We handle young pot plants in paper sleeves, and staff now lift them from the belt to trays by hand. We need a small six-axis jointed arm, complete with a gripper, that stands on our existing benches and does this work.

1. Volume: 600 arms a year. It is a mid-priced product: cost matters, but not before reliability.
2. Payload: 2 kg, carried in addition to the gripper.
3. Reach from the waist axis: 622 mm to the wrist centre and 707 mm to the tool flange.
4. Pots: 60 to 70 mm across and up to 0.5 kg, often wet, taken from the side.
5. Travel: at least ±140° at the waist, ±100° at the wrist bend and ±170° at the tool roll.
6. Speed: at least 130°/s at waist and shoulder, 160°/s at the wrist bend and 220°/s at the roll.
7. Repeatability: within ±0.1 mm at the flange.
8. Mass: at most 42 kg with the gripper, so that two people can place it.
9. Bench: four M8 threads on a 170 mm square. Tool face: ISO 9409-1-31.5-4-M5.
10. Supplies: our cabinet holds six three-phase 100 V servo amplifiers of up to 400 W, with supplies of 24 V and 5 V. Air comes at 5 bar in 6 mm tube. Cables must unplug at the arm.
11. After an emergency stop or power cut the arm holds its pose and its pot. It still knows its position after a weekend switched off.
12. If the control fails at full speed, the arm's swings must be caught mechanically without damage.
13. Wires and air run inside the arm, where leaves cannot catch them. A hose loop at the gripper is acceptable.
14. It works indoors at 5 to 40 °C, among peat dust and damp leaves. No grease may drip on plants.
15. Belts and grease can be renewed without taking the joints apart.

## Design

**What the stretched arm asks of each joint**

The worst static case is the arm held out level with a pot in the fingers. I budget 3.4 kg for the upper arm, 7.1 for the elbow with two drives, 3.7 for the forearm, 2.1 for the wrist and 0.9 for the hand. The pot sits 70 mm beyond the flange and 70 mm off its axis. About the shoulder axis that gives (3.4×0.12 + 7.1×0.27 + 3.7×0.46 + 2.1×0.54 + 0.9×0.64 + 2×0.69) × 9.81 = 70 N m. About the elbow it is (7.1×0.01 + 3.7×0.21 + 2.1×0.30 + 0.9×0.40 + 2×0.45) × 9.81 = 27 N m. The wrist sees 2 kg at 170 mm and the hand at 120 mm, 4.4 N m, and about 5 with its own weight.

The links follow from the reach. The shoulder axis stands 100 mm ahead of the waist axis. The upper arm is 250 mm, the elbow carries the forearm's line 130 mm to one side, and the forearm is 250 mm to the wrist centre. With the elbow at its 50° limit, the wrist centre is 108 mm across and 510 mm along the upper arm, so 522 mm away; adding 100 gives 622. The flange is 85 mm further out.

An elbow with its axes in line would be slimmer, but the twist reducer has a 95 mm flange and the elbow's drum has a radius of 68 mm. They clear with 47.5 + 68 = 116 mm between axes, so I take the offset and put both drives in one casting.

**Gears, motors and brakes**

A planetary gear with 3 arcminutes of play would let the tool wander 0.5 mm at 600 mm. I use strain wave units with built-in crossed roller bearings at all six joints. The first four are hollow, because the harness has to go through them. A motor on the axis would block that hole, so each of the first four motors stands beside its unit and drives it by a short 9 mm toothed belt.

For the shoulder, a size 20 unit rated at 44 N m fails against 70. A size 25 high-torque unit gives 87. Its 300 W motor gives 0.955 N m × 167 × 0.7 = 111 N m at the joint; the 150 W motor would give 56 and fail. At 150°/s the shoulder motor turns at 4,170 rpm of its 6,000. The elbow gets the 150 W motor at 160 to 1, which gives 53 N m into a 44 N m unit for the 27 needed.

The waist carries no weight in torsion, only inertia, about 4.9 kg m² stretched. Reaching 150°/s in 0.2 s takes 4.9 × 2.62 / 0.2 = 64 N m, against a peak of 157. Through a ratio of 147 that asks 64 / (147 × 0.7) = 0.62 N m of the motor, and about 0.1 more for its own rotor. An 80 W motor gives 0.51 N m steadily and 1.5 at peak. What it still gives at 3,680 rpm, well above its rated 1,500, is to be tested.

The three wrist axes have 40 W motors. They give 8.9 N m at the twist, 7.8 at the bend and 5 at the roll, where the pot's offset of 70 mm asks 1.4.

A strain wave unit can be driven backwards by the load, so all six motors have spring brakes. At the joint they hold 1 × 167 = 167 N m at the shoulder, 0.48 × 160 = 77 at the elbow, 16 at twist and bend, and 12.8 at the roll.

**Castings open on one side**

A forked upper arm would be stiffer, but it needs a second bearing at both ends and hides the harness between two cheeks. I use a single arm on one side. It is an open channel 94 mm wide and 35 mm deep, with a 12 mm floor. The price is twist: 15.8 kg hangs about 80 mm to the side, which makes 12 N m, and the plastic cover adds no useful stiffness.

Base, shoulder, upper arm, elbow, forearm and wrist are A356-T6. At 600 a year, pressure dies for six large castings would not pay, so they are sand cast with 1.2° draft and 2 to 5 mm of stock on the machined faces. The base column is 8 mm thick. Shoulder and elbow are tubs that open toward a cover, so the core stands on the open side and the fitter later works through the same opening. Covers are moulded ABS with 2.5 mm walls, except a flat aluminium one behind the elbow. The plates of the first four motors are cast too. Brackets and panels are laser-cut steel, and the turntable, tool flange and hollow ring are turned.

At each of the first four joints the link is centred on the reducer by a pilot and clocked by a diamond pin. A round pin would fight the pilot over small errors in the hole pattern. The screws carry the torque by friction.

The wrist hangs between two 14 mm cheeks. The bend reducer sits in one and a 50 × 65 × 7 bearing in the other. That bearing floats 0.4 mm each way on its ring, so only the reducer locates the wrist sideways.

**Catching a runaway**

At full speed the stretched arm brings 4.9 × 2.62² / 2 = 17 J to the waist stop, and about 21 J with the motor's rotor and the reducer's input. A steel post squeezes a polyurethane pad lengthwise: 200 mm² × 100 MPa × 31% = 6.2 kN over 6.8 mm, and half their product is the 21 J. The other stops up to the bend work the same way, with posts running in grooves. The roll turns through 400°, so it has software limits only.

**Wires and air**

The harness crosses the first four joints on their axes, inside acetal sleeves that keep it off the spinning shafts, and is tied on both sides so that it twists over a free length. At the bend there is no length along the axis, so the roll motor's wires lie in a flat loop under the side cover. Plug pairs under the shoulder and elbow covers split the harness into three.

The valve sits in the elbow, so the 6 mm lines stop there and only two soft 4 mm lines cross the twist joint. It has two solenoids and stays where it is when power fails, so the pot stays gripped while the air is on. Two lithium cells in the base keep the encoders counting, each replaceable while the other works.

**The hand**

A bought parallel gripper moves each jaw 25 mm. The open finger tips stand 83 mm apart, so a 70 mm pot passes with 6.5 mm each side. Angled flanks then draw it onto rubber pads. I estimate 33 N of hold on a wet pot; 0.5 kg weighs 5 N.

**Building and servicing it**

The waist unit goes into the base first, then turntable, shoulder and waist motor. Shoulder drive and upper arm follow. The elbow is built with both reducers on the bench, then hung on the upper arm. Forearm, wrist, harnesses, covers and hand come last. Every reducer has a grease nipple and an outlet for the old grease. The waist's belt and grease nipple are reached from beneath, so the arm has to be unbolted from its bench for those jobs. Loose, it could topple onto the fitter, so each site gets a service stand, and two people must first bolt the arm to that. The stand, which isn't in the model yet, is a welded steel frame as high as the bench, so that the arm is moved across and not lifted higher, and its four feet are anchored to the floor. Its 15 mm top plate has four M8 threads on the 170 mm square, around a 200 mm hole that lets the 191 mm bottom plate out. For the shoulder's belt, the two 6 mm air lines must first be drawn out of the waist. A joint whose belt is off has lost its brake and can drop, so the 6 mm zeroing pin must lock it first. The pin fits the shoulder only with the upper arm upright, the elbow with the forearm square to it, and twist and bend at zero, so the joint must be brought there before; the pin bears most at the elbow, 50 mm from the axis, at most 27 / 0.05 = 540 N.

**Against the brief**

- Volume suits the processes chosen; cost is not costed, and reliability is not shown. Suppliers' prices, and the hours that reducers, belts and wires last, have to be worked out before release.
- Payload: met on torque. The highest static load is 70 of 87 N m at the shoulder, and every other joint has more in hand. The tilting loads on the reducers' bearings are to be checked against the suppliers' sheets.
- Reach: met, 622 and 707 mm.
- Pots: the fingers close on 60 to 70 mm, met; wet grip, on the paper sleeve too, to be tested.
- Travel: met, ±160°, ±120° and ±200° for the ±140°, ±100° and ±170° asked.
- Speed: met by the motors' speeds, 150°/s at waist and shoulder, 180 at the bend and 250 at the roll, for 130, 160 and 220 asked. How fast the waist and the shoulder get there is to be tested.
- Repeatability: to be tested. I estimate the first swaying mode near 14.5 Hz, so settling time needs the same test.
- Mass: met, 36.9 of 42 kg with the hand, which leaves 5.1 kg for the parts still to be added.
- Bench, tool face, cabinet and air: met, with bolts on 170 mm, tool threads on a 31.5 mm circle, motors of at most 300 of the 400 W, and 6 mm lines. Two keyed, latching sockets and two push-in unions part at the base.
- Holding without power: met on brake torque, at least three times the load at twist and bend and 2.4 times at the shoulder. The pot is held only while the air pressure lasts, since nothing in the arm stores it; if a power cut stops the compressor too, that part is missed. The gripper needs closing springs that hold a wet pot without air; their force and added weight have to be worked out. The springs, the roll's stop, the hoses' duct, the covers' gaskets and the relief fitting's cap are not in the model below yet, and without them the arm cannot be released. Position over a weekend is to be tested.
- Runaway: to be tested for five joints with their motors off. The waist is tightest, since its reducer sees an estimated 150 N m of its 157 peak. That leaves out a motor which the failed control still drives: at the waist it adds up to 157 N m at the reducer and 157 × 0.0068 / 0.113 = 9.4 J at the pad, more than they are laid out for, so in that case the target is missed. Pads and current limits must be reworked for this at all five. The roll has no mechanical stop, so there the target is missed. It needs one with a loose dog that lets it pass a full turn; the dog's pad has to be worked out, and so has its room, as only 1 mm parts the wrist's seal cap from the hand.
- Wires and air inside: met for the wires. The gripper's hoses come out under the forearm and run 105 to 125 mm to a tie before the permitted loop begins, so there it is missed. A smooth duct must enclose them up to the tie, and clear the upper arm when the elbow folds and the finger tips when the wrist does.
- Dust, temperature and grease: each joint has a lip seal, but the covers have no gaskets and must get them; to be tested. The wrist's relief fitting lets old grease out above the plants, so there the target is missed until a cap catches it.
- Service: met for the joints, with the drawbacks above.

Two weak spots remain. The 4 mm air lines twist 160° over 209 mm at the forearm, more than such tube likes, so they are renewed with the grease; a twisting test must first show that they last that long. The shoulder and elbow motors each have only 1.5 mm to their covers, so the suppliers' drawings must be checked before ordering.

design.py (build123d, millimetres) builds the pieces and their assembly, and ends with product, the parts list, where each made piece names the folder of its shop programs. Its other words: bodies: what moves as one, the first standing still; joins: how the copies of a body hold; joints: a tree, each at 0 in the pose drawn; couples: gears, screws, belts and cables; order: each copy with the way it comes from, and how far; show: about six seconds of the product at work; stands: false if it is held, hung or bolted down; mounted: what a wall, door or bench holds; yearly: how many are made in a year; spec: the ratings, loads, sizes and flows of such a product; drives: what moves each axis; tools: tool points with their payload; harnesses: wires and cables with their ends, holds and runs, cut to length. Part 1 of 4:

FILE: design.py
"""Six-axis industrial arm, 2 kg payload, 622 mm reach to the wrist centre and 707 to the flange, with a pot gripper.

The links are drawn in side view: x forward, y up or along the link, z toward the robot's right.
Screws are grade 12.9. All but those of the covers and earth lugs go in with medium thread locker.
The reducers' flanges and output faces are bedded on liquid gasket.
The castings are solution treated and aged to T6 before they are machined.
"""
import math
from collections import namedtuple

from build123d import *


# ---------------------------------------------------------------- axes
SHOULDER_X, SHOULDER_H = 100, 350
UPPER_L, ELBOW_OFFSET, FORE_L, FLANGE_L = 250, 130, 250, 85
POSE = {"J1": 10, "J2": 12, "J3": 138, "J4": 0, "J5": 30, "J6": 60}
TRAVEL = {"J1": (-160, 160), "J2": (-45, 135), "J3": (50, 170), "J4": (-160, 160), "J5": (-120, 120), "J6": (-200, 200)}
OVERRUN = 1  # degree from a software limit to its stop
# An encoder is zeroed with the origin pin through a reamed hole in each of the axis's two links: J3 at 90, the others at 0.
# At J6 the pin goes through a gauge bar that is set on the tool flange's recess and pin hole
ORIGIN_D, ORIGIN_AT = 6, {"J1": (0, 80), "J2": (-83, 0), "J3": (-50, 0), "J4": (45, 35), "J5": (50, 20), "J6": (44, 0)}

# ---------------------------------------------------------------- general
DRAFT, STOCK, CAST_R = 1.2, 2, 3  # castings: draft, machining stock, fillets
COVER_WALL, BRIM_T, WELL = 2.5, 3, 4.4  # covers: wall, brim, depth of the screw wells
LEAD_IN = 0.5
SLIP = 0.03  # comes off a spigot in an H7 bore
GAP = 1  # between two links
PITCH = {3: 0.5, 4: 0.7, 5: 0.8, 6: 1, 8: 1.25, 12: 1, 14: 1, 16: 1.5}
CLEAR = {3: 3.4, 4: 4.5, 5: 5.5, 6: 6.6, 8: 9}
HEAD = {3: 5.5, 4: 7, 5: 8.5, 6: 10, 8: 13}  # ISO 4762
KEY = {3: 2.5, 4: 3, 5: 4, 6: 5, 8: 6}
LOCK_WASHER_T, LUG_T = 0.5, 0.8  # under an earth screw
SET_SCREW_L, SET_SCREW_KEY = 4, {3: 1.5, 4: 2}
WASHER = {4: (4.3, 9, 0.8), 5: (5.3, 10, 1), 8: (8.4, 16, 1.6)}  # ISO 7089
# A diamond pin clocks what a pilot or a round dowel centres: its shank's length by diameter, and its head's height, lands, flank angle and lead-in
DIAMOND_SHANK, DIAMOND_H, DIAMOND_LAND, DIAMOND_FLANK, DIAMOND_NOSE = {4: 5, 6: 7}, 5, 1, 30, 1.5
DIAMOND_PRESS = 0.02  # the shank is r6 in H7, and the head a slip fit

# ---------------------------------------------------------------- drives
# Hollow strain wave units: the flange seats on z = 0, the output looks toward +z through the wall.
Unit = namedtuple("Unit", "flange thick pcd screw body back bore passage shaft out out_pcd out_screw hub hub_pcd foot_r plate teeth motor_teeth belt_teeth")
SIZE_25 = Unit(115, 9, 102, 4, 90, 31, 29, 25, 35, 75, 57, 5, 42, 35.5, 37, 6, 50, 34, 75)
SIZE_25_J2 = SIZE_25._replace(motor_teeth=48, belt_teeth=85)
SIZE_20 = Unit(95, 8, 85, 3, 75, 27, 24, 21, 29, 60, 46, 4, 37, 30.5, 31, 5, 44, 22, 59)
NOSE, SEAL_W, PILOT, HUB_WALL = 6, 8, 3, 9
SEAT_WALL = NOSE + SEAL_W
OUT_Z = SEAT_WALL + GAP + PILOT
INPUT_OUT = 6
# A cast motor plate bridges its belt on two feet: their height, and how far they reach inward, outward and lengthwise from their screws
PLATE_FOOT_H, PLATE_FOOT_IN, PLATE_FOOT_OUT, PLATE_FOOT_END = 15, 4.5, 6.5, 8.5
PLATE_CUT_X, PLATE_CUT_L = 15, 150  # the middle and length of the cuts that run over a whole plate
PLATE_SCREW_ANGLES, PLATE_SCREW_L, PLATE_SLIDE, PLATE_TAIL_W = (65, 115, 245, 295), 30, 5, 22
NIPPLE_ANGLE, DRAIN_ANGLE, DRAIN_L = 216, 144, 5  # a unit is greased with its drain screw out, so that the old grease leaves and no pressure builds
SLEEVE_PLAY, SLEEVE_COLLAR = 0.8, 2
# Keyed shaft ends, DIN 6885 A: diameter, the key's side and length, the keyway's depth in shaft and hub, and the size of a pulley's two set screws.
# The key carries drive and brake; the screws only locate the pulley.
# The shafts of 8 have the next larger key, 3 wide, as servomotors of that frame do.
Shaft = namedtuple("Shaft", "d key key_l seat groove screw screw_l")
THICK_SHAFT, THIN_SHAFT = Shaft(14, 5, 12, 3, 2.3, 4, 5), Shaft(8, 3, 10, 1.8, 1.4, 3, 3)
KEY_FROM_END, KEY_PRESS = 1, 0.02  # P9 in the shaft
# Servomotors: the flange's face lies on z = 0, the shaft points to +z, its key looks to +y.
# Each has a brake that its springs close. The wrist's motors have their sockets on the end, so that they pass the forearm's window and the wrist's bore.
Motor = namedtuple("Motor", "frame corner spigot pcd screw screws ear stator brake shaft side_sockets")
FLAT_80W = Motor(60, 80, 50, 70, 4, 4, 7.5, 46, 24, THICK_SHAFT, True)
FLAT_300W = Motor(70, 88, 60, 75, 4, 4, 7.5, 46, 24, THICK_SHAFT, True)
SLIM_150W = Motor(40, 51, 30, 45, 3, 2, 6.6, 59, 24, THIN_SHAFT, True)
SLIM_40W = Motor(38, 51, 30, 45, 3, 2, 6.6, 36, 24, THIN_SHAFT, False)
ENCODER_L, SHAFT_D, SHAFT_L = 20, THIN_SHAFT.d, 18  # the shafts are ordered shorter than standard
# HTD 3M belts, 9 wide
BELT_PITCH, BELT_W, BELT_BACK, BELT_LAND = 3, 9, 0.8, 0.38
BELT_TOOTH = [(0.35, 1.15), (0.85, 0.55), (1, 0)]
PULLEY_W, PULLEY_LIP, PULLEY_RECESS, PULLEY_SINK = 12, 1, 4, 2.7
# J5 unit, size 14, and J6 unit, size 11
MINI_FLANGE, MINI_T, MINI_PCD, MINI_BODY, MINI_OUT, MINI_SEAL_W = 66, 6, 59, 50, 40, 5
J5_NOSE, J5_OUT_Z, J5_OUT_PCD, J5_TEETH, J5_BELT_TEETH, J5_BELT_SLOPE = 4, 15, 26, 22, 106, 10
J6_BODY, J6_BACK, J6_OUT, J6_OUT_PCD, J6_PILOT, J6_HUB = 39, 12, 36, 13, 6, (16, 4.7)
# End stops: a steel post, pressed into one link, squeezes a pad of the other link lengthwise. The pads are polyurethane of 60 Shore D, modulus 100 MPa.
# The stretched arm with hand and 2 kg at top speed, with rotor and reducer input, and with its weight working through the stroke:
#   axis   energy   pad            stroke         force    bending in the post   edge of its hole   on the reducer
#   J1     21 J     200 mm2 x 22   6.8 mm, 31%    6.2 kN   105 MPa               140 MPa            150 N m of 157 peak
#   J2     24 J     155 mm2 x 59   17 mm, 28%     4.4 kN   70 MPa                145 MPa            115 N m of 229 peak
#   J3     7 J      126 mm2 x 22   6 mm, 27%      3.4 kN   90 MPa                125 MPa            43 N m of 96 peak
#   J4     0.9 J    35 mm2 x 10    2.6 mm, 26%    0.9 kN   150 MPa               95 MPa             22 N m of 56 peak
#   J5     0.8 J    35 mm2 x 10    2.5 mm, 25%    0.9 kN   165 MPa               60 MPa             15 N m of 28 peak
# Post: diameter and height of its head, diameter and length of its shank. Those of J4 and J5 are dowels.
Post = namedtuple("Post", "d height shank length")
POSTS = {"J1": Post(20, 12, 16, 18), "J2": Post(20, 10, 15, 13.5), "J3": Post(16, 7.5, 12, 13.5), "J4": Post(6, 6, 6, 10), "J5": Post(6, 6, 6, 14)}
POST_PRESS, PAD_PRESS = 0.03, 0.1  # over their holes; the posts are r6 in H7
# J2 to J5: the post's radius and angle; width and depth of the groove that it runs in; diameter and thickness of a pad,
# which sits in a round pocket wider than the groove; and how far a pad with a tongue reaches from the pocket's centre.
Stop = namedtuple("Stop", "radius angle width depth pad thick tongue")
STOPS = {"J2": Stop(65, 200, 22, 10, 28, 10, 45), "J3": Stop(52, 90, 18, 7.5, 22, 7, 0), "J4": Stop(48, 105, 7, 5.5, 10, 5, 0), "J5": Stop(40, 0, 7, 4.5, 10, 5, 0)}
TONGUE_W, STOP_PAD_R = 17, 3  # the tongue fills 70% of its room, and bulges into the rest
J1_PAD_CORE, J1_PAD_CORE_AT, J2_PAD_CORE, J2_PAD_CORE_W = (8, 7), (-112, 18), (13, 5), 3  # the moulded pads are cored out: diameter and depth
# Harness brackets
BRACKET_T, BRACKET_W, BRACKET_FOOT, BRACKET_R, BRACKET_OFF, TIE_DROP = 2.66, 18, 38, 2.7, 8, 8
BRACKET_HOLES = [(33, -5), (33, 5)]
BRACKET_H = {"Short bracket": 28, "Middle bracket": 39, "Long bracket": 75, "Tall bracket": 115}
TIE_MOUNT, TIE_MOUNT_FLOOR = (14, 8, 7), 2.5
# Plug plates, and their windows: the distance from the foot, length and width
PLUG_PLATE_T, PLUG_PLATE_W, PLUG_PLATE_H, PLUG_PLATE_FOOT, PLUG_PLATE_R, PLUG_PLATE_EAR = 1.9, 28, 74, 24, 2, 26
PLUG_PLATE_HOLES, TIE_SLOT, TIE_SLOT_AT = [(9, 21), (19, 21)], (6, 3), (14, -9)
PLUG_WINDOWS = {"Micro-Fit 2x6": (16, 19.3, 7.3), "DF11 2x9": (29, 20.4, 5.4), "Micro-Fit 2x7": (42, 22.3, 7.3), "DF11 2x7": (55, 16.4, 5.4), "DF11 2x8": (66, 18.4, 5.4)}

# ---------------------------------------------------------------- base
FOOT_FRONT, FOOT_REAR, FOOT_HALF, FOOT_T, FOOT_BOLTS, FOOT_BOLT_L = 100, -126, 100, 13, 170, 25
BOLT_SEAT, BOLT_SEAT_R, BOLT_SEATS = FOOT_T - 2, 40, [(x, y) for x in (-92, 92) for y in (-113, 113)]  # faced from the side, under the collar
COLUMN_R, COLUMN_BORE = 94, 86
COLLAR_R, COLLAR_LOW, COLLAR_TOP = 126, 220, 238
BOX_REAR, BOX_HALF, BOX_LOW, BOX_HIGH, BOX_MOUTH = -121, 54, 22, 178, 41
LUG_REAR, LUG_LOW, LUG_TOP = -154, 204, 218
J1_SEAT = COLLAR_TOP - SEAT_WALL
BOTTOM_D, BOTTOM_DEPTH, BOTTOM_PCD, BOTTOM_T = 192, 5, 182, 1.9
PANEL_T, PANEL_W, PANEL_SPLIT = 4.76, 106, 122
POWER_Z, SIGNAL_Z, AIR_Z, AIR_Y, BOARD_Z = 104, 72, 44, 14, 146
SOCKET_CUT, SOCKET_SCREWS, EARTH_AT = (64, 16), 74, (33, 44)
POWER_CONTACTS, SIGNAL_CONTACTS = 39, 45  # in three rows; each wire and each screen has its own
BOARD_SIZE, BOARD_T, BOARD_HOLES, BOARD_LIFT = (76, 44), 1.6, (68, 32), 6
CELL_X, CELL_Y, HOLDER_HOLES = -1, 12.5, [(-23.25, 6), (23.25, -6)]  # two Keystone 2460 holders for AA lithium cells
TABLE_R, TABLE_T = 102, PILOT + HUB_WALL
TABLE_TOP = COLLAR_TOP + GAP + TABLE_T
WAIST_STOP_R = 113
DRIVER_HOLE, SCREW_PLUG_L = 16, 10  # DIN 906 M16 x 1.5
STRIKER_X, STRIKER_STEP, STRIKER_W, STRIKER_UP, STRIKER_DOWN, STRIKER_R = (-122, -71), -106, 45, 9, 12, 3
STRIKER_WEB = 12  # stands in the notch of the pad
STRIKER_SCREWS, STRIKER_DOWELS, STRIKER_TAPER_X = [(-80, -14), (-80, 14)], [(-93, -15), (-93, 15)], -100
ORIGIN_BLOCK, ORIGIN_BLOCK_AT, ORIGIN_BLOCK_R = (16, 18, 26), (-80, -76), 3
ORIGIN_FOOT_L, ORIGIN_FOOT_T, ORIGIN_FOOT_SCREWS = 56, 8, [(0, 24), (0, 39)]
PIN_D, PIN_H, PIN_SHANK, PIN_AT = 10, 20, 20, (0, -3)

# ---------------------------------------------------------------- shoulder: corners are x, y, radius
SHOULDER_REAR, SHOULDER_WALL, SHOULDER_FLOOR, SHOULDER_HEEL = -46, 8, 12, -67
SHOULDER_CORNERS = [(122, TABLE_TOP, 110), (199, 354, 55), (129, 430, 85), (55, 430, 22), (SHOULDER_REAR, 338, 22)]
SHOULDER_FAR, SHOULDER_RIM, SHOULDER_FACE = -52, 90, 108
SHOULDER_SCREWS = [(-25, 272), (8, 367), (67, 414), (145, 399), (141, 297), (77, 269)]
SHOULDER_BOLTS = [(-57, 36), (-57, -42), (50, 45), (42, -58)]  # in plan
SHOULDER_DOWELS = [(-57, 20), (20, -68)]  # in plan: the round dowel and the diamond pin
J2_MOTOR_ANGLE, SHOULDER_PLUGS_AT = 220, (100, 398)

# ---------------------------------------------------------------- upper arm
DISC_R, ARM_HUB_R, SHANK_W, HEAD_R, ARM_WALL = 91, 72, 94, 68, 8
ARM_FACE, ARM_FLOOR, ARM_RIM, ARM_CROWN = -67, -79, -102, -126
ARM_LUGS, ARM_LUG_R = [(-50, 82), (50, 82), (-50, 182), (50, 182)], 10
ARM_BOSSES = [(-46, -46), (46, -46), (0, UPPER_L + 61)]
ARM_TIE_X, ARM_TIES, ARM_EARTH_AT = 15, (122, 160), (-16, 190)

# ---------------------------------------------------------------- elbow
ELBOW_FRONT, ELBOW_REAR, ELBOW_TOP, ELBOW_WALL = 48, -114, 188, 7
ELBOW_BROW_R, CLAMP_THREAD_X = 14, -27
ELBOW_FAR, ELBOW_RIM, ELBOW_FACE = -64, 52, 64
DRUM_R, DRUM_BORE, DRUM_FACE, DRUM_TANGENT = 68, 63, 104, 222
DRUM_PCD, DRUM_FIRST, DRUM_PLUG, PLUG_D = 117, 29, (36, 38), 8
ELBOW_SCREWS = [(-83, 23), (-98, 90), (-98, 163), (38, 166), (38, 78), (-37, 67)]
HATCH_D, HATCH_W, HATCH_T, HATCH_SCREWS = 92, 98, 1.9, (72, 82)
HATCH_SILL = (ELBOW_SCREWS[1][0], ELBOW_OFFSET - HATCH_D / 2 + 2)  # widens the boss that the service opening cuts through, so that a full wall is left
J3_MOTOR_ANGLE, ELBOW_PLUGS_AT, ELBOW_FLOOR = 254, (-82, 62), ELBOW_FAR + 10
VALVE_X, VALVE, VALVE_BOLTS, VALVE_SINK = -48, (50, 26, 14), [(-6, 4), (18, 4)], 1.5
VALVE_PORTS, VALVE_PORT_L, VALVE_PLUG_X, VALVE_OUTLETS = (-17, -4), 6, 14, (-6, 6)

# ---------------------------------------------------------------- forearm
FORE_ROOT, FORE_WAIST, FORE_TIP = (ELBOW_FRONT + GAP, 58), (185, 56), (308, 46)  # x, half height
FORE_HALF, FORK_HALF, FORE_CROWN, TIP_R = 54, 40, 78, 32
FORK_X, FORK_FLAT, FORK_LIP, FORE_WALL, WINDOW_D = 158, 32, 179, 7, 56
FORE_COVER_X, CROWN_X = 59, (83, 296)
FLANK_SCREWS, SCALLOP_W = [(182, -49), (182, 49)], 8
FORE_SCREWS = [(72, -49), (72, 49), *FLANK_SCREWS, (302, 0)]
FORE_TIE_AT, CLIP_AT, CLIP_REACH, CLIP_BORE = (118, 1, -44), (188, 8), 8, 5
LOOP_TIE_AT = (190, -33)
SCOOP_X, SCOOP_D, SCOOP_DEPTH = 165, 76, 20  # the fork's lips are relieved for the hand adapter, until J5's stop pads are fully squeezed
HAND_SOCKET_X, SPOT_FACE_D, SPOT_FACE_DEPTH = 73, 23, 2.5
COUPLING_X, COUPLING_Z, COUPLING_THREAD, COUPLING_SLANT = (76, 96), -28, 12, 45  # the hand's air couplings, under the forearm
HOSE_PAIR, HOSE_SPACER, HOSE_SLANT = 8, 22, 35  # the hoses' tie mount stands on a spacer, under the far cover's lower screw
J5_SLOTS, PLATE_T, J5_TAB, TAB_W, TAB_H, TAB_R = [(-28, -10), (-28, 10), (-12, -28), (14, -28)], 3.42, 33, 12, 17, 3.5
TENSION_X, TENSION_FOOT, TENSION_HOLES, TENSION_H = 40, 31, [(18, 0), (26, 0)], 11.5

# ---------------------------------------------------------------- wrist and hand: z along the tool
WRIST_W, WRIST_HALF, WRIST_R, WRIST_REAR, WRIST_FRONT, WRIST_END = 100, 38, 14, -35, 70, -64
WRIST_LIP, WRIST_LIP_L = 3, 10
WRIST_ROOM, WRIST_ROOM_R, WRIST_FLOOR = (88, 58), 26, 46
WRIST_SCREWS, WRIST_WELL = (77, 53), 22.5
RING_BORE, RING_SPIGOT, RING_PCD, RING_SHOULDER, RING_L, RING_TIE_ANGLE = 32, 36, 42, 54, 18, -135
# 6810 C3: g6 on the ring, where it floats between shoulder and circlip, and N7 in the cheek, which takes 15 of its 18 to 36 microns of clearance
BEARING, BEARING_Z, BEARING_FIT, BEARING_FLOAT = (50, 65, 7), 44, (-0.02, -0.025), 0.4
CIRCLIP_GROOVE, CIRCLIP_T = (47, 2.15), 2  # DIN 471 50 x 2
ADAPTER_D, ADAPTER_Z, ADAPTER_FLOOR, ADAPTER_T = 53, 45, 5, 4
ORING, ORING_Z, GREASE_Z = (50, 1.5), (48, 58), 52  # a ring on each side of the grease passage
CAP_D, CAP_LIP, CAP_SKIRT, CAP_GAP = 72, 1, 1.5, 0.5
FLANGE_D, FLANGE_RIM, FLANGE_T, FLANGE_PCD, FLANGE_RECESS, FLANGE_WEB = 40, 6, 12, 31.5, 20, 3  # ISO 9409-1-31.5-4-M5; the h8 rim stands free of the seal cap
HAND_D, HAND_T, HAND_SKIRT, HAND_PILOT = CAP_D, 12, FLANGE_RIM - GAP, 12  # the adapter's skirt centres it on that rim
HAND_SCREWS, HAND_CLOCK = (33, 48), 120  # the gripper is clocked so that its hoses reach both ends of J6's travel
GRIPPER, JAW, JAW_AT, JAW_STROKE = (44, 72, 46), (20, 20, 8), 35.5, 25
SLIDE_X, SLIDE_W, SLIDE_L = 6.5, 6, 56  # the jaws' slides pass each other in two tracks
GRIPPER_PORTS = [(0, 9), (0, 28)]
GRIPPER_TIE_AT = (0, 19)  # a side mounting thread takes the hoses' tie mount
FINGER_T, FINGER_HOLES = 7.94, [(x, y) for x in (-5, 5) for y in (-5, 5)]
CROOK, INNER_FLANK, OUTER_FLANK = (62, 23), (44, 225), (34, -30)  # in plan: the crook's corner, and each flank's length and direction
FINGER_BACK = [(95, 12, 2), (62, 36, 15), (30, JAW[1] / 2, 20)]
PAD, PAD_R, PAD_FROM_CROOK = (24, 8, 3), 1.5, 24

LOW = (Align.CENTER, Align.CENTER, Align.MIN)
HIGH = (Align.CENTER, Align.CENTER, Align.MAX)
FLIP = Rot(180, 0, 0)
CENTRE = [(0, 0)]


# ================================================================ patterns and features
def polar(radius, angle):
    return radius * math.cos(math.radians(angle)), radius * math.sin(math.radians(angle))


def bolt_circle(pcd, count, first=0):
    return [polar(pcd / 2, first + 360 * k / count) for k in range(count)]


def four(width, height):
    return [(-width / 2, -height / 2), (width / 2, -height / 2), (width / 2, height / 2), (-width / 2, height / 2)]


def facing(origin, out, x_dir=(1, 0, 0)):
    """A frame on a face, with z pointing out of the metal."""
    return Plane(origin, x_dir, out).location


# A machined feature starts on z = 0 of its frame and goes down by depth. Kinds: drill, tap, ream,
# counterbore, mill (a round pocket), bore (H7 with a lead-in), back (a seat behind a wall),
# pocket (size: length, width, corner radius), slot (size: travel, width) and face (size: length, width).
Cut = namedtuple("Cut", "name kind frame points size depth")


def faced(name, frame, length, width, stock=STOCK):
    return Cut(name, "face", frame * Pos(0, 0, stock), CENTRE, (length, width), stock)


def turned(profile):
    """A body of revolution about z through (diameter, z) points."""
    with BuildPart() as body:
        with BuildSketch(Plane.XZ):
            Polygon(*[(d / 2, z) for d, z in profile], align=None)
        revolve(axis=Axis.Z)
    return body.part


def removed(cut):
    """The metal that one feature takes away."""
    d, depth = cut.size, cut.depth
    if cut.kind in ("face", "pocket", "slot"):
        with BuildPart() as room:
            with BuildSketch():
                {"face": Rectangle, "pocket": RectangleRounded, "slot": SlotCenterToCenter}[cut.kind](*d)
            extrude(amount=-depth)
        return room.part
    if cut.kind == "tap":
        core, drilled = d - PITCH[d], depth + 2.5 * PITCH[d]
        return turned([(0, 0), (d, 0), (d, -depth), (core, -depth), (core, -drilled), (0, -drilled - 0.3 * core)])
    if cut.kind == "ream":
        return turned([(0, 0), (d, 0), (d, -depth), (d - 0.2, -depth), (d - 0.2, -depth - 1), (0, -depth - 1 - 0.3 * (d - 0.2))])
    if cut.kind == "bore":
        return turned([(0, 0), (d + 2 * LEAD_IN, 0), (d, -LEAD_IN), (d, -depth), (0, -depth)])
    return turned([(0, 0), (d, 0), (d, -depth), (0, -depth - 0.3 * d * (cut.kind == "drill"))])


def machine(cuts):
    """Takes a list of features out of the part being built."""
    for cut in cuts:
        tool = removed(cut)
        with Locations(*[cut.frame * Pos(x, y) for x, y in cut.points]):
            add(tool, mode=Mode.SUBTRACT)


def outline(corners):
    """A polygon through (x, y, corner radius) points, counter-clockwise."""
    with BuildSketch() as shape:
        Polygon(*[c[:2] for c in corners], align=None)
        for x, y, radius in corners:
            if radius:
                fillet(shape.vertices().sort_by_distance((x, y, 0))[0], radius)
    return shape.sketch


def mirrored(half):
    """The corners of an outline that is symmetric about x, from those of its upper half."""
    return [(x, -y, r) for x, y, r in half] + half[::-1]


def blended(shape, radius):
    """A sketch with its outer corners rounded or, if the radius is negative, its inner corners."""
    with BuildSketch() as smooth:
        add(Face(shape.face().outer_wire().offset_2d(-radius).offset_2d(radius)))
    return smooth.sketch


def drafted(shape, start, end, edge=0, draft=DRAFT):
    """A sketch drawn from z = start to z = end, narrowing by the draft, with its far edge rounded."""
    with BuildPart() as body:
        extrude(shape, amount=abs(end - start), taper=draft)
        if edge:
            fillet(body.faces().sort_by(Axis.Z)[-1].edges(), edge)
    solid = body.part.solid()
    return (solid if end > start else solid.mirror(Plane.XY)).translate((0, 0, start))


def parted(shape, half, edge=0):
    """A sketch drawn to both sides of the parting plane z = 0."""
    return drafted(shape, 0, half, edge).fuse(drafted(shape, 0, -half, edge))


def inside_corners(solid):
    """The edges of a casting where two faces meet in a sharp hollow corner."""
    normals = {}
    for face in solid.faces():
        for edge in face.edges():
            normals.setdefault(edge, []).append(face.normal_at(edge @ 0.5))
    return [edge for edge, n in normals.items() if n[0].dot(n[-1]) < 0.62 and solid.is_inside(edge @ 0.5 + (n[0] - n[-1]) * 0.1)]


def disc(radius, at=(0, 0)):
    with BuildSketch() as shape:
        with Locations(at):
            Circle(radius)
    return shape.sketch


def with_bosses(room, screws, radius, blend=6):
    """The outline of a cast room, less a boss for each screw, joined to the nearest wall."""
    wall = room.face().outer_wire()
    with BuildSketch() as shape:
        add(room)
        for x, y in screws:
            centre = Vector(x, y)
            way = wall.closest_points(Vertex(x, y, 0))[0] - centre
            way = way.normalized() * (way.length + radius) * (1 if room.face().is_inside(centre) else -1)
            with Locations(centre + way / 2):
                SlotCenterToCenter(way.length, 2 * radius, rotation=math.degrees(math.atan2(way.Y, way.X)), mode=Mode.SUBTRACT)
    return blended(shape.sketch, blend)


def plug_plate_screws(plate):
    """Where the screws of a plug plate stand on the rim of its casting."""
    return [tuple((plate * Pos(x, y)).position)[:2] for x, y in PLUG_PLATE_HOLES]


def reducer_seat(joint, unit, seat):
    """The bore, seat and threads in the wall that carries a hollow unit."""
    outside = seat * Pos(0, 0, SEAT_WALL)
    return [Cut(f"{joint} reducer and seal bore", "bore", outside, CENTRE, unit.body, SEAT_WALL + 4),
            Cut(f"{joint} flange seat", "back", seat, CENTRE, unit.flange + 2, 10),
            Cut(f"{joint} flange threads", "tap", outside, bolt_circle(unit.pcd, 12), unit.screw, SEAT_WALL + 2)]


def output_screws(unit):
    return bolt_circle(unit.out_pcd, 8, 22.5)


def output_seat(joint, unit, seat):
    """The pilot, cable hole, screw holes and dowel hole of the link on a hollow unit's output."""
    face = seat * Pos(0, 0, OUT_Z) * FLIP
    return [Cut(f"{joint} output pilot", "bore", face * Pos(0, 0, PILOT), CENTRE, unit.out, PILOT),
            Cut(f"{joint} sleeve hole", "mill", face, CENTRE, unit.bore - SLEEVE_PLAY + 0.2, HUB_WALL + 4),
            Cut(f"{joint} output screws", "drill", face, output_screws(unit), CLEAR[unit.out_screw], HUB_WALL + 1),
            Cut(f"{joint} dowel", "ream", face, [(-unit.out_pcd / 2, 0)], 4, DIAMOND_SHANK[4])]


def origin_hole(joint, frame, depth, turned_over=False):
    """One of the two holes that the origin pin lines up."""
    x, y = ORIGIN_AT[joint]
    return Cut(f"{joint} origin hole", "ream", frame * Pos(x, y) * (FLIP if turned_over else Pos()), CENTRE, ORIGIN_D, depth)


def post_hole(joint, frame, wall):
    """The seat of a turned stop post, bored through a wall."""
    return Cut(f"{joint} stop post's seat", "bore", frame, CENTRE, POSTS[joint].shank, wall)


# A stop post runs in a groove of the other link, which goes down from z = 0 of its frame. A pad's pocket lies at each end.
Groove = namedtuple("Groove", "frame radius first last width depth pocket")


def stop_groove(joint, frame, angles):
    """angles: where the post stands at the two software limits."""
    stop = STOPS[joint]
    beyond = OVERRUN + math.degrees((POSTS[joint].d / 2 + (stop.tongue or stop.pad / 2)) / stop.radius)
    return Groove(frame, stop.radius, min(angles) - beyond, max(angles) + beyond, stop.width, stop.depth, stop.pad - PAD_PRESS)


def pad_pockets(groove):
    return Cut("stop pad pockets", "mill", groove.frame, [polar(groove.radius, angle) for angle in (groove.first, groove.last)], groove.pocket, groove.depth)


def groove_outline(groove):
    with BuildSketch() as shape:
        with BuildLine(mode=Mode.PRIVATE):
            path = CenterArc((0, 0), groove.radius, groove.first, groove.last - groove.first)
        SlotArc(path, groove.width)
    return groove.frame * shape.sketch


def pitch_r(teeth):
    return teeth * BELT_PITCH / (2 * math.pi)


def centres(teeth_1, teeth_2, belt_teeth):
    """The distance between two pulleys that a belt gives."""
    free = (belt_teeth - (teeth_1 + teeth_2) / 2) * BELT_PITCH
    return (free + math.sqrt(free ** 2 - 8 * (pitch_r(teeth_1) - pitch_r(teeth_2)) ** 2)) / 4


def stage(unit):
    return unit.teeth, unit.motor_teeth, unit.belt_teeth


J5_STAGE = (J5_TEETH, J5_TEETH, J5_BELT_TEETH)


# ================================================================ base and turntable
UNDERSIDE = facing((0, 0, 0), (0, 0, -1))
J1_POST = Pos(WAIST_STOP_R, 0, COLLAR_TOP)
PANEL = facing((BOX_REAR, 0, 0), (-1, 0, 0), (0, -1, 0))
PANEL_SCREWS = [(x, z) for x in (-47.5, 47.5) for z in (BOX_LOW + 12, PANEL_SPLIT - 12)]
BATTERY_SCREWS = [(-47.5, BOARD_Z), (47.5, BOARD_Z)]
FOOT_CORNERS = mirrored([(FOOT_REAR, FOOT_HALF, 18), (FOOT_FRONT + 3, FOOT_HALF, 10), (FOOT_FRONT + 3, 70, 3), (FOOT_FRONT - 1, 62, 12)])
BASE_CUTS = [
    faced("mounting face", UNDERSIDE * Pos(-12, 0), 250, 220, 5),
    Cut("bottom plate recess", "mill", UNDERSIDE, CENTRE, BOTTOM_D, BOTTOM_DEPTH),
    Cut("bottom plate threads", "tap", UNDERSIDE * Pos(0, 0, -BOTTOM_DEPTH), bolt_circle(BOTTOM_PCD, 4, 45), 4, 7.5),
    faced("collar", Pos(0, 0, COLLAR_TOP), 2 * COLLAR_R + 10, 2 * COLLAR_R + 10, 5),
    *reducer_seat("J1", SIZE_25, Pos(0, 0, J1_SEAT)),
    Cut("driver holes", "tap", Pos(0, 0, COLLAR_TOP) * Rot(0, 0, POSE["J1"]), SHOULDER_BOLTS, DRIVER_HOLE, 21),
    post_hole("J1", J1_POST, COLLAR_TOP - COLLAR_LOW + 3),
    origin_hole("J1", Pos(0, 0, COLLAR_TOP), 7.5),
    Cut("foot bolt holes", "drill", UNDERSIDE, four(FOOT_BOLTS, FOOT_BOLTS), CLEAR[8], FOOT_T + 2),
    faced("connector face", PANEL * Pos(0, (BOX_LOW + BOX_HIGH) / 2), 2 * BOX_HALF + 10, BOX_HIGH - BOX_LOW + 2, 4),
    Cut("plate threads", "tap", PANEL, PANEL_SCREWS + BATTERY_SCREWS, 4, 9),
]


def base_skin():
    """The base as cast, without its core. It parts on y = 0."""
    with BuildPart() as base:
        with BuildSketch(Plane.XZ):
            add(outline([(0, 2, 0), (COLUMN_R + 7, 2, 0), (COLUMN_R + 7, FOOT_T - 1, 0), (COLUMN_R, FOOT_T + 2, 8), (COLUMN_R, COLLAR_LOW - 2, 5),
                         (COLLAR_R, COLLAR_LOW, CAST_R), (COLLAR_R, COLLAR_TOP + 6, 0), (0, COLLAR_TOP + 6, 0)]))
        revolve(axis=Axis.Z)
        add(Plane.XZ * parted(outline([(x, z, 0) for x, z in four(3 * COLLAR_R, 2 * (COLLAR_TOP + 4.8))]), COLLAR_R + 1), mode=Mode.INTERSECT)
        foot = outline([(FOOT_REAR - 4, -4, 0), (FOOT_FRONT + 7, -4, 0), (FOOT_FRONT + 7, FOOT_T + 2, 0), (FOOT_REAR - 4, FOOT_T + 2, 0)])
        box = outline([(-60, 5, 0), (-60, LUG_TOP + 5, 0), (BOX_REAR, LUG_TOP + 5, 8), (LUG_REAR, LUG_TOP, 6), (LUG_REAR, LUG_LOW, 6), (BOX_REAR - 3, BOX_HIGH + 4, 5), (BOX_REAR - 3, 5, 0)])
        add(Plane.XZ * parted(foot, FOOT_HALF + STOCK))
        add(Plane.XZ * parted(box, BOX_HALF, 2))
        fillet(inside_corners(base.solid()), CAST_R)
    return base.part


def base_core(prints=1):
    """The room in the column and the connector box; prints is how far it stands out of the casting."""
    with BuildPart() as core:
        with BuildSketch(Plane.XZ):
            neck, top = SIZE_25.body / 2 - 2.5, COLLAR_TOP + 5 + prints
            add(outline([(0, -7 - prints, 0), (COLUMN_BORE, -4 - prints, 0), (COLUMN_BORE, J1_SEAT - 3, 6), (neck, J1_SEAT - 1.5, 0), (neck, top, 0), (0, top + 1.5, 0)]))
        revolve(axis=Axis.Z)
        mouth = BOX_REAR - 5 - prints
        add(Plane.XZ * parted(outline([(-60, BOX_LOW + 7, 0), (-60, LUG_TOP - 6, 0), (LUG_REAR + 4, LUG_TOP - 6, 5), (BOX_REAR + 7, BOX_HIGH + 4, 5),
                                       (BOX_REAR + 7, BOX_HIGH - 7, 2), (mouth, BOX_HIGH - 7, 0), (mouth, BOX_LOW + 7, 0)]), BOX_MOUTH, CAST_R))
    return core.part


def make_base():
    with BuildPart() as base:
        add(base_skin())
        add(base_core(), mode=Mode.SUBTRACT)
        with BuildSketch(Plane.XY.offset(-5)):  # the foot's edge, with two locating pads in front
            Rectangle(300, 300)
            add(outline(FOOT_CORNERS), mode=Mode.SUBTRACT)
        extrude(amount=FOOT_T + 8, mode=Mode.SUBTRACT)
        with Locations((0, 0, BOLT_SEAT)):
            with Locations(*BOLT_SEATS):
                Cylinder(BOLT_SEAT_R, 6, align=LOW, mode=Mode.SUBTRACT)
        machine(BASE_CUTS)
    return base.part


def make_bottom_plate():
    with BuildPart() as plate:
        with BuildSketch():
            Circle(BOTTOM_D / 2 - 0.5)
            with Locations(*bolt_circle(BOTTOM_PCD, 4, 45)):
                Circle(CLEAR[4] / 2, mode=Mode.SUBTRACT)
        extrude(amount=BOTTOM_T)
    return plate.part


SOCKET_HOLES = [(x, z) for z in (POWER_Z, SIGNAL_Z) for x in (-SOCKET_SCREWS / 2, SOCKET_SCREWS / 2)]
CONNECTOR_PLATE_CUTS = [Cut("socket threads", "tap", Pos(0, 0, PANEL_T), SOCKET_HOLES, 3, PANEL_T + 2),
                        Cut("earth thread", "tap", Pos(0, 0, PANEL_T), [EARTH_AT], 4, PANEL_T + 2)]
BATTERY_PLATE_CUTS = [Cut("board threads", "tap", Pos(0, BOARD_Z, PANEL_T), four(*BOARD_HOLES), 3, PANEL_T + 2)]


def panel_blank(low, high, screws):
    with BuildSketch() as blank:
        with Locations((0, (low + high) / 2)):
            RectangleRounded(PANEL_W, high - low - 0.5, 3)
        with Locations(*screws):
            Circle(CLEAR[4] / 2, mode=Mode.SUBTRACT)
    return blank.sketch


def connector_blank():
    with BuildSketch() as blank:
        add(panel_blank(BOX_LOW, PANEL_SPLIT, PANEL_SCREWS))
        with Locations((0, POWER_Z), (0, SIGNAL_Z)):
            RectangleRounded(*SOCKET_CUT, 1.5, mode=Mode.SUBTRACT)
        with Locations((-AIR_Y, AIR_Z), (AIR_Y, AIR_Z)):
            Circle(7.25, mode=Mode.SUBTRACT)
    return blank.sketch


def make_connector_plate():
    with BuildPart() as plate:
        extrude(connector_blank(), amount=PANEL_T)
        machine(CONNECTOR_PLATE_CUTS)
    return plate.part


def make_battery_plate():
    with BuildPart() as plate:
        extrude(panel_blank(PANEL_SPLIT, BOX_HIGH, BATTERY_SCREWS), amount=PANEL_T)
        machine(BATTERY_PLATE_CUTS)
    return plate.part


def make_battery_board():  # keeps the six encoders counting while the controller is off
    with BuildPart() as board:
        with BuildSketch():
            Rectangle(*BOARD_SIZE)
            with Locations(*four(*BOARD_HOLES)):
                Circle(1.6, mode=Mode.SUBTRACT)
            with Locations((CELL_X, -CELL_Y), (CELL_X, CELL_Y)), Locations(*HOLDER_HOLES):
                Circle(1.3, mode=Mode.SUBTRACT)
        extrude(amount=BOARD_T)
    return board.part


TABLE_UNDER = Pos(0, 0, -TABLE_T) * FLIP
TABLE_BOLTS = [(x, -y) for x, y in SHOULDER_BOLTS]
TABLE_SINK = {5: 5.4, 6: 6.5}
TURNTABLE_SEAT = output_seat("J1", SIZE_25, Pos(0, 0, J1_SEAT - TABLE_TOP))
TURNTABLE_CUTS = [
    *TURNTABLE_SEAT[2:],
    Cut("shoulder bolts", "drill", TABLE_UNDER, TABLE_BOLTS, CLEAR[6], TABLE_T + 1),
    Cut("shoulder bolt heads", "counterbore", TABLE_UNDER, TABLE_BOLTS, 11, TABLE_SINK[6]),
    Cut("output screw heads", "counterbore", Pos(), output_screws(SIZE_25), 9.5, TABLE_SINK[5]),
    Cut("shoulder dowels", "ream", Pos(), SHOULDER_DOWELS, 6, DIAMOND_SHANK[6]),
    Cut("striker threads", "tap", Pos(), STRIKER_SCREWS, 6, TABLE_T + 2),
    Cut("striker dowels", "ream", Pos(), STRIKER_DOWELS, 6, 7.5),
    Cut("origin block threads", "tap", Pos(*ORIGIN_BLOCK_AT), ORIGIN_FOOT_SCREWS, 4, TABLE_T + 2),
    origin_hole("J1", Pos(), TABLE_T + 1),
    Cut("bracket threads", "tap", Pos(BRACKET_OFF, 0), BRACKET_HOLES, 3, 7.5),
]


def make_turntable():
    with BuildPart() as table:
        Cylinder(TABLE_R, TABLE_T, align=HIGH)
        chamfer(table.edges().filter_by(GeomType.CIRCLE), 1)
        machine(TURNTABLE_SEAT[:2] + TURNTABLE_CUTS)
    return table.part


STRIKER_CUTS = [Cut("screw holes", "drill", Pos(0, 0, STRIKER_UP), STRIKER_SCREWS, CLEAR[6], STRIKER_UP + 1),
                Cut("screw heads", "counterbore", Pos(0, 0, STRIKER_UP), STRIKER_SCREWS, 11, 4),
                Cut("dowel holes", "ream", Pos(0, 0, STRIKER_UP), STRIKER_DOWELS, 6 + SLIP, STRIKER_UP + 1)]  # an oversize reamer: it slips over both dowels


def striker_outline():
    rear, front = STRIKER_X
    return outline(mirrored([(rear, STRIKER_WEB / 2 + 2, STRIKER_R), (STRIKER_TAPER_X, STRIKER_W / 2, STRIKER_R), (front, STRIKER_W / 2, STRIKER_R)]))


def striker_web():
    return outline(mirrored([(STRIKER_X[0], STRIKER_WEB / 2, 1), (STRIKER_STEP, STRIKER_WEB / 2, STOP_PAD_R)]))


def make_waist_striker():
    """Its web carries the pad that meets the post on the collar at both ends of the waist's travel."""
    with BuildPart() as block:
        extrude(striker_outline(), amount=STRIKER_UP)
        extrude(striker_web(), amount=-STRIKER_DOWN)
        machine(STRIKER_CUTS)
    return block.part


def j1_pad_outline():
    """Two blocks with radial ends, joined by a strap that is caught between the striker's web and the turntable's rim."""
    rear, rim = STRIKER_X[0], TABLE_R + 0.5
    face = TRAVEL["J1"][1] + OVERRUN + math.degrees(math.asin(POSTS["J1"].d / 2 / WAIST_STOP_R))
    return outline(mirrored([(STRIKER_STEP, STRIKER_WEB / 2, STOP_PAD_R), (rear, STRIKER_WEB / 2, 1), (rear, rear * math.tan(math.radians(face)), 1),
                             (*polar(rim, face), 1), (-rim, STRIKER_WEB, 30)]))


def make_j1_stop_pad():
    with BuildPart() as pad:
        extrude(j1_pad_outline(), amount=STRIKER_DOWN)
        for side in (-1, 1):
            add(drafted(disc(J1_PAD_CORE[0] / 2, (J1_PAD_CORE_AT[0], side * J1_PAD_CORE_AT[1])), 0, J1_PAD_CORE[1], 1), mode=Mode.SUBTRACT)
    return pad.part


PIN_LOCK = facing((-ORIGIN_BLOCK[0] / 2, PIN_AT[1], ORIGIN_BLOCK[2] - PIN_SHANK / 2), (-1, 0, 0), (0, 1, 0))

ORIGIN_BLOCK_CUTS = [Cut("screw holes", "drill", Pos(0, 0, ORIGIN_FOOT_T), ORIGIN_FOOT_SCREWS, CLEAR[4], ORIGIN_FOOT_T + 1),
                     Cut("screw heads", "counterbore", Pos(0, 0, ORIGIN_FOOT_T), ORIGIN_FOOT_SCREWS, HEAD[4] + 1, WELL),
                     Cut("origin pin's rest", "ream", Pos(0, 0, ORIGIN_BLOCK[2]), [PIN_AT], ORIGIN_D, ORIGIN_BLOCK[2] + 1),
                     Cut("set screw thread", "tap", PIN_LOCK, CENTRE, 3, ORIGIN_BLOCK[0] / 2 - 1.5)]


def origin_block_outline(length):
    width, end = ORIGIN_BLOCK[0], -ORIGIN_BLOCK[1] / 2
    return outline([(x, end + length / 2 + y, ORIGIN_BLOCK_R) for x, y in four(width, length)])


def make_origin_block():
    """Stands on the turntable's rim behind the shoulder, and holds the origin pin."""
    with BuildPart() as block:
        extrude(origin_block_outline(ORIGIN_FOOT_L), amount=ORIGIN_FOOT_T)
        extrude(origin_block_outline(ORIGIN_BLOCK[1]), amount=ORIGIN_BLOCK[2])
        machine(ORIGIN_BLOCK_CUTS)
    return block.part


ORIGIN_PIN = [(ORIGIN_D - 1.5, -PIN_SHANK), (ORIGIN_D - SLIP, 1.5 - PIN_SHANK), (ORIGIN_D - SLIP, 0), (PIN_D, 0), (PIN_D, PIN_H - 1), (PIN_D - 2, PIN_H)]


def make_origin_pin():
    """Lines up the origin holes of one axis after another. Between two uses it rests in the origin block."""
    return turned([(0, -PIN_SHANK), *ORIGIN_PIN, (0, PIN_H)])


# ================================================================ covers
def screw_well(screw, seat, top):
    """The tapered hole of a screw up to its seat, and the well for its head above."""
    mouth = HEAD[screw] + 1
    return turned([(0, 0), (CLEAR[screw] + 0.02 * seat, 0), (CLEAR[screw], seat), (mouth, seat), (mouth + 0.02 * (top + 1 - seat), top + 1), (0, top + 1)])


def cover(shape, height, edge, screws, screw=4, well=WELL, draft=DRAFT):
    """A moulded shell on z = 0, with a boss and a sunk seat for each screw."""
    with BuildSketch() as inside:
        add(shape)
        offset(amount=-COVER_WALL)
    seat, mouth = height - well, HEAD[screw] + 1
    boss = turned([(0, 0), (2 * screw + 0.5, 0), (2 * screw + 0.5 + 0.02 * seat, seat - 2), (mouth + 4.6, seat - 2), (mouth + 4.7 + 0.025 * well, height), (0, height)])
    with BuildPart() as room:
        add(drafted(inside.sketch, 0, height - COVER_WALL, edge - COVER_WALL, draft))
        with Locations(*screws):
            add(boss, mode=Mode.SUBTRACT)
        for x, y in screws if 3 * screw < seat < 8 * screw else []:  # a rib ties a boss to the wall, unless the core would be too slender beside it
            reach = shape.face().outer_wire().closest_points(Vertex(x, y, 0))[0] - Vector(x, y)
            rib = Pos(Vector(x, y) + reach / 2) * Rot(0, 0, math.degrees(math.atan2(reach.Y, reach.X)))
            add(rib * drafted(outline([(u, v, 0) for u, v in four(reach.length, 1.4 + 0.02 * height)]), height, 1, 0, 0.6), mode=Mode.SUBTRACT)
    with BuildPart() as shell:
        add(drafted(shape, 0, height, edge, draft))
        add(room.part, mode=Mode.SUBTRACT)
        with Locations(*screws):
            add(screw_well(screw, seat, height), mode=Mode.SUBTRACT)
    return shell.part


def scallop(x, y, width):
    """A slot that runs from a screw outward, away from the x axis."""
    with BuildSketch() as shape:
        SlotCenterPoint((x, y + math.copysign(width / 2, y)), (x, y), width)
    return shape.sketch


def crowned_cover(brim, crown, height, slope, edge, screws, screw, scallops=()):
    """A moulded cover on z = 0: a flat brim for the screws, and a crown with sloping sides, scalloped where a screw stands in a long side."""
    with BuildSketch() as inside:
        add(crown)
        offset(amount=-COVER_WALL / math.cos(math.radians(slope)))
    with BuildPart() as room:
        add(drafted(inside.sketch, 0, height - COVER_WALL, edge - COVER_WALL, slope))
        for spot in scallops:
            add(drafted(scallop(*spot, SCALLOP_W + 2 * COVER_WALL), height, 0), mode=Mode.SUBTRACT)
    with BuildPart() as shell:
        add(drafted(brim, 0, BRIM_T, 1.5))
        add(drafted(crown, 0, height, edge, slope))
        add(room.part, mode=Mode.SUBTRACT)
        for spot in scallops:
            add(drafted(scallop(*spot, SCALLOP_W), height, BRIM_T), mode=Mode.SUBTRACT)
        with Locations(*screws):
            Cylinder(CLEAR[screw] / 2, BRIM_T, align=LOW, mode=Mode.SUBTRACT)
    return shell.part


# ================================================================ shoulder
J2_AT = (SHOULDER_X, SHOULDER_H)
J2_SEAT = Pos(*J2_AT, SHOULDER_FAR + SEAT_WALL) * Rot(0, 0, J2_MOTOR_ANGLE) * FLIP
J2_POST = Pos(*J2_AT, SHOULDER_FAR) * Pos(*polar(*STOPS["J2"][:2])) * FLIP
SHOULDER_PLUGS = Pos(*SHOULDER_PLUGS_AT, SHOULDER_RIM + PLUG_PLATE_T) * Rot(0, 180, 0)
SOLE = facing((0, TABLE_TOP, 0), (0, -1, 0))
SHOULDER_CUTS = [
    faced("cover rim", Pos(62, 338, SHOULDER_RIM), 280, 200),
    Cut("cover threads", "tap", Pos(0, 0, SHOULDER_RIM), SHOULDER_SCREWS, 4, 9),
    Cut("plug plate threads", "tap", Pos(0, 0, SHOULDER_RIM), plug_plate_screws(SHOULDER_PLUGS), 3, 7.5),
    faced("J2 face", Pos(62, 338, SHOULDER_FAR) * FLIP, 280, 200, 6),
    *reducer_seat("J2", SIZE_25, J2_SEAT),
    post_hole("J2", J2_POST, SEAT_WALL + 4),
    origin_hole("J2", Pos(*J2_AT, SHOULDER_FAR), 6, turned_over=True),
    faced("sole", SOLE * Pos(20, 17), 200, 150, 6),
    Cut("harness window", "pocket", SOLE, [(16, 0)], (68, 36, 10), SHOULDER_FLOOR + 6),
    Cut("sole threads", "tap", SOLE, TABLE_BOLTS, 6, 16),
    Cut("sole dowels", "ream", SOLE, [(x, -y) for x, y in SHOULDER_DOWELS], 6, 5.2),
]


def shoulder_outline(low):
    (x, y, radius), (x1, y1, _) = SHOULDER_CORNERS[:2]
    return outline([(SHOULDER_REAR, low, 16), (x + (low - y) * (x1 - x) / (y1 - y), low, radius), *SHOULDER_CORNERS[1:]])


def shoulder_skin():
    """The shoulder as cast, without its core: a tub that is open toward the cover, and parts there."""
    low, heel = TABLE_TOP - 5, TABLE_TOP + SHOULDER_FLOOR + 2
    with BuildSketch() as outside:
        add(shoulder_outline(low))
        add(outline([(SHOULDER_HEEL, low, 4), (0, low, 0), (0, heel, 0), (SHOULDER_HEEL, heel, 5)]))
    return drafted(blended(outside.sketch, -CAST_R), SHOULDER_RIM + STOCK, SHOULDER_FAR - STOCK)


def tub_core(room, rim, floor, prints):
    """The core of a tub that is open toward +z; prints is how far it stands out of the casting."""
    return drafted(room, rim, floor, CAST_R).fuse(drafted(room, rim, rim + prints, 0, 3))


def shoulder_core(prints=1):
    with BuildSketch() as inside:
        add(shoulder_outline(TABLE_TOP + SHOULDER_FLOOR - SHOULDER_WALL))
        offset(amount=-SHOULDER_WALL)
        x, y = SHOULDER_SCREWS[0]
        with Locations((x - 12, y - 12)):  # the boss in the rear corner
            RectangleRounded(38, 38, 7, mode=Mode.SUBTRACT)
    return tub_core(with_bosses(inside.sketch, SHOULDER_SCREWS[1:] + plug_plate_screws(SHOULDER_PLUGS), 5.5), SHOULDER_RIM + STOCK, SHOULDER_FAR + SEAT_WALL + STOCK, prints)


def make_shoulder():
    with BuildPart() as shoulder:
        add(shoulder_skin())
        add(shoulder_core(), mode=Mode.SUBTRACT)
        machine(SHOULDER_CUTS)
    return shoulder.part


def make_shoulder_cover():
    return cover(shoulder_outline(TABLE_TOP + 1), SHOULDER_FACE - SHOULDER_RIM, 4.5, SHOULDER_SCREWS)


# ================================================================ upper arm
J2_OUTPUT = Pos(0, 0, SHOULDER_FAR + SEAT_WALL) * FLIP
J3_OUTPUT = Pos(0, UPPER_L, ELBOW_FAR + SEAT_WALL) * FLIP
ARM_BACK = Pos(0, 0, ARM_RIM) * Rot(0, 180, 0)
ARM_PAD = ARM_FLOOR + STOCK
ARM_BRACKETS = [Pos(ARM_TIE_X, y, ARM_PAD) * Rot(0, 180, 0) for y in ARM_TIES]
ARM_EARTH = Pos(*ARM_EARTH_AT, ARM_PAD) * Rot(0, 180, 0)
ARM_J2_FACE, ARM_J3_FACE = Pos(0, 0, SHOULDER_FAR - GAP), Pos(0, UPPER_L, ELBOW_FAR - GAP)
J2_GROOVE = stop_groove("J2", ARM_J2_FACE, [STOPS["J2"].angle + limit for limit in TRAVEL["J2"]])
J3_GROOVE = stop_groove("J3", ARM_J3_FACE, [STOPS["J3"].angle + 90 - limit for limit in TRAVEL["J3"]])
ARM_GROOVES = [J2_GROOVE, J3_GROOVE]
UPPER_ARM_CUTS = [
    faced("cover rim", ARM_BACK * Pos(0, 111) * Rot(0, 0, 90), 430, 200),
    Cut("J2 screw seat", "mill", J2_OUTPUT * Pos(0, 0, OUT_Z + HUB_WALL + 3), CENTRE, 72, 3),
    Cut("J3 screw seat", "mill", J3_OUTPUT * Pos(0, 0, OUT_Z + HUB_WALL + 3), CENTRE, 60, 3),
    *[Cut("bracket pad", "pocket", place * Pos(0, 0, 3), [(BRACKET_FOOT / 2, 0)], (BRACKET_FOOT + 8, BRACKET_W + 6, 6), 3) for place in ARM_BRACKETS],
    *[Cut("bracket threads", "tap", place, BRACKET_HOLES, 3, 6.5) for place in ARM_BRACKETS],
    Cut("earth pad", "mill", ARM_EARTH * Pos(0, 0, 3), [(0, 4)], 27, 3),
    Cut("earth thread", "tap", ARM_EARTH, CENTRE, 4, 6),
    Cut("cover threads", "tap", ARM_BACK, ARM_LUGS + ARM_BOSSES, 4, 9),
    faced("J2 face", ARM_J2_FACE, 2 * DISC_R + 4, 2 * DISC_R + 4, 6),
    faced("J3 face", ARM_J3_FACE, 2 * HEAD_R + 4, 2 * HEAD_R + 4),
    *output_seat("J2", SIZE_25, J2_OUTPUT),
    *output_seat("J3", SIZE_20, J3_OUTPUT),
    *[pad_pockets(groove) for groove in ARM_GROOVES],
    origin_hole("J2", ARM_J2_FACE, 16),
    origin_hole("J3", ARM_J3_FACE, 16),
    Cut("transport lock seat", "counterbore", Pos(0, 0, ARM_FACE), ARM_LUGS[3:], 10, 1),
    Cut("transport lock thread", "tap", Pos(0, 0, ARM_FACE - 1), ARM_LUGS[3:], 4, 10),
]


def arm_outline(inset=0, lugs=(), blend=8):
    with BuildSketch() as shape:
        Circle(ARM_HUB_R - inset)
        Rectangle(SHANK_W - 2 * min(inset, ARM_WALL), UPPER_L, align=(Align.CENTER, Align.MIN))
        with Locations((0, UPPER_L)):
            Circle(HEAD_R - inset)
        for lug in lugs:
            with Locations(lug):
                Circle(ARM_LUG_R - inset)
    return blended(shape.sketch, -blend)


def upper_arm_casting():
    """A channel with a disc at each end. It parts at the shank's face."""
    rim = ARM_RIM - STOCK
    with BuildPart() as casting:
        add(drafted(arm_outline(0, ARM_LUGS, CAST_R), ARM_FACE, rim))
        add(drafted(disc(DISC_R), ARM_FACE, SHOULDER_FAR - GAP + STOCK, 6))
        with BuildSketch(Plane.XZ):  # the cove between hub and disc
            with Locations((ARM_HUB_R - 0.4, ARM_FACE + 0.3)):
                add(outline([(-9, -8, 0), (0, -8, 0), (0, 0, 6), (8, 0, 0), (8, 2, 0), (-9, 2, 0)]))
        revolve(axis=Axis.Z)
        add(drafted(disc(HEAD_R - 1.5, (0, UPPER_L)), ARM_FACE, ELBOW_FAR - GAP + STOCK))
        add(drafted(with_bosses(arm_outline(ARM_WALL), ARM_BOSSES, 7), rim, ARM_FLOOR, CAST_R, 2), mode=Mode.SUBTRACT)
        add(drafted(disc(ARM_HUB_R - 23), ARM_FLOOR, SHOULDER_FAR - GAP - TABLE_T - STOCK, 5, 5), mode=Mode.SUBTRACT)
    return casting.part


def make_upper_arm():
    with BuildPart() as arm:
        add(upper_arm_casting())
        machine(UPPER_ARM_CUTS)
        for groove in ARM_GROOVES:
            extrude(groove_outline(groove), amount=-groove.depth, mode=Mode.SUBTRACT)
    return arm.part


def make_upper_arm_cover():
    return crowned_cover(arm_outline(1.2, ARM_LUGS, CAST_R), arm_outline(11, blend=15), ARM_RIM - ARM_CROWN, 20, 8, ARM_LUGS + ARM_BOSSES, 4)


# ================================================================ elbow
J3_SEAT = Pos(0, 0, ELBOW_FAR + SEAT_WALL) * Rot(0, 0, J3_MOTOR_ANGLE) * FLIP
J3_POST = Pos(*polar(*STOPS["J3"][:2]), ELBOW_FAR) * FLIP
J4_SEAT = facing((ELBOW_FRONT - SEAT_WALL, ELBOW_OFFSET, 0), (1, 0, 0), (0, 0, 1))
J4_POST = J4_SEAT * Pos(*polar(*STOPS["J4"][:2]), SEAT_WALL)
CLAMP_SEAT = facing((CLAMP_THREAD_X, ELBOW_TOP - 2, 0), (0, 1, 0))  # for the user's hose clamp; a screw shuts it
HATCH = facing((ELBOW_REAR, ELBOW_OFFSET, 0), (-1, 0, 0), (0, 1, 0))
ELBOW_PLUGS = Pos(*ELBOW_PLUGS_AT, ELBOW_RIM + PLUG_PLATE_T) * Rot(0, 0, 90) * Rot(0, 180, 0)
VALVE_SEAT, VALVE_BACK = [Pos(VALVE_X, ELBOW_OFFSET, z) for z in (ELBOW_FLOOR - STOCK, ELBOW_FAR + STOCK)]
VALVE_SCREWS = [(x, -y) for x, y in VALVE_BOLTS]
DRUM_SCREWS = bolt_circle(DRUM_PCD, 4, DRUM_FIRST)
ELBOW_CUTS = [
    faced("cover rim", Pos(-25, 60, ELBOW_RIM) * Rot(0, 0, 90), 270, 200),
    Cut("cover threads", "tap", Pos(0, 0, ELBOW_RIM), ELBOW_SCREWS + DRUM_SCREWS, 4, 10),
    Cut("plug plate threads", "tap", Pos(0, 0, ELBOW_RIM), plug_plate_screws(ELBOW_PLUGS), 3, 7.5),
    Cut("valve pad", "pocket", VALVE_SEAT * Pos(0, 0, 3), CENTRE, (VALVE[0] + 16, VALVE[1] + 16, 10), 3),
    Cut("valve screw holes", "drill", VALVE_BACK * FLIP, VALVE_SCREWS, CLEAR[3], ELBOW_WALL + 1),
    Cut("valve screw seats", "counterbore", VALVE_BACK * FLIP, VALVE_SCREWS, 9.5, VALVE_SINK),
    faced("J3 face", Pos(0, 0, ELBOW_FAR) * FLIP, 2 * DRUM_R, 2 * DRUM_R, 6),
    *reducer_seat("J3", SIZE_20, J3_SEAT),
    post_hole("J3", J3_POST, SEAT_WALL + 4),
    origin_hole("J3", Pos(0, 0, ELBOW_FAR), 6, turned_over=True),
    faced("J4 face", J4_SEAT * Pos(0, 7, SEAT_WALL), 130, 150, 5),
    *reducer_seat("J4", SIZE_20, J4_SEAT),
    Cut("J4 stop pin hole", "ream", J4_POST, CENTRE, POSTS["J4"].shank, POSTS["J4"].length),
    origin_hole("J4", J4_SEAT * Pos(0, 0, SEAT_WALL), 7.5),
    Cut("clamp seat", "counterbore", CLAMP_SEAT * Pos(0, 0, 2), CENTRE, 9.5, 2),
    Cut("clamp thread", "tap", CLAMP_SEAT, CENTRE, 4, ELBOW_WALL + 2),
    faced("rear face", HATCH * Pos(-26, 0) * Rot(0, 0, 90), 130, 180, 5),
    Cut("service opening", "mill", HATCH, CENTRE, HATCH_D, 26),
    Cut("rear cover threads", "tap", HATCH, four(*HATCH_SCREWS), 4, 7.5),
]


def elbow_outline(front, rear, top, radius, brow=6):
    """The block, whose lower rear edge runs into a drum of that radius."""
    x, y = polar(radius, DRUM_TANGENT)
    knee = y + (x - rear) / math.tan(math.radians(DRUM_TANGENT))
    return outline([(x, y, 0), (front, 0, 0), (front, top, brow), (rear, top, radius - 50), (rear, knee, radius - 36)])
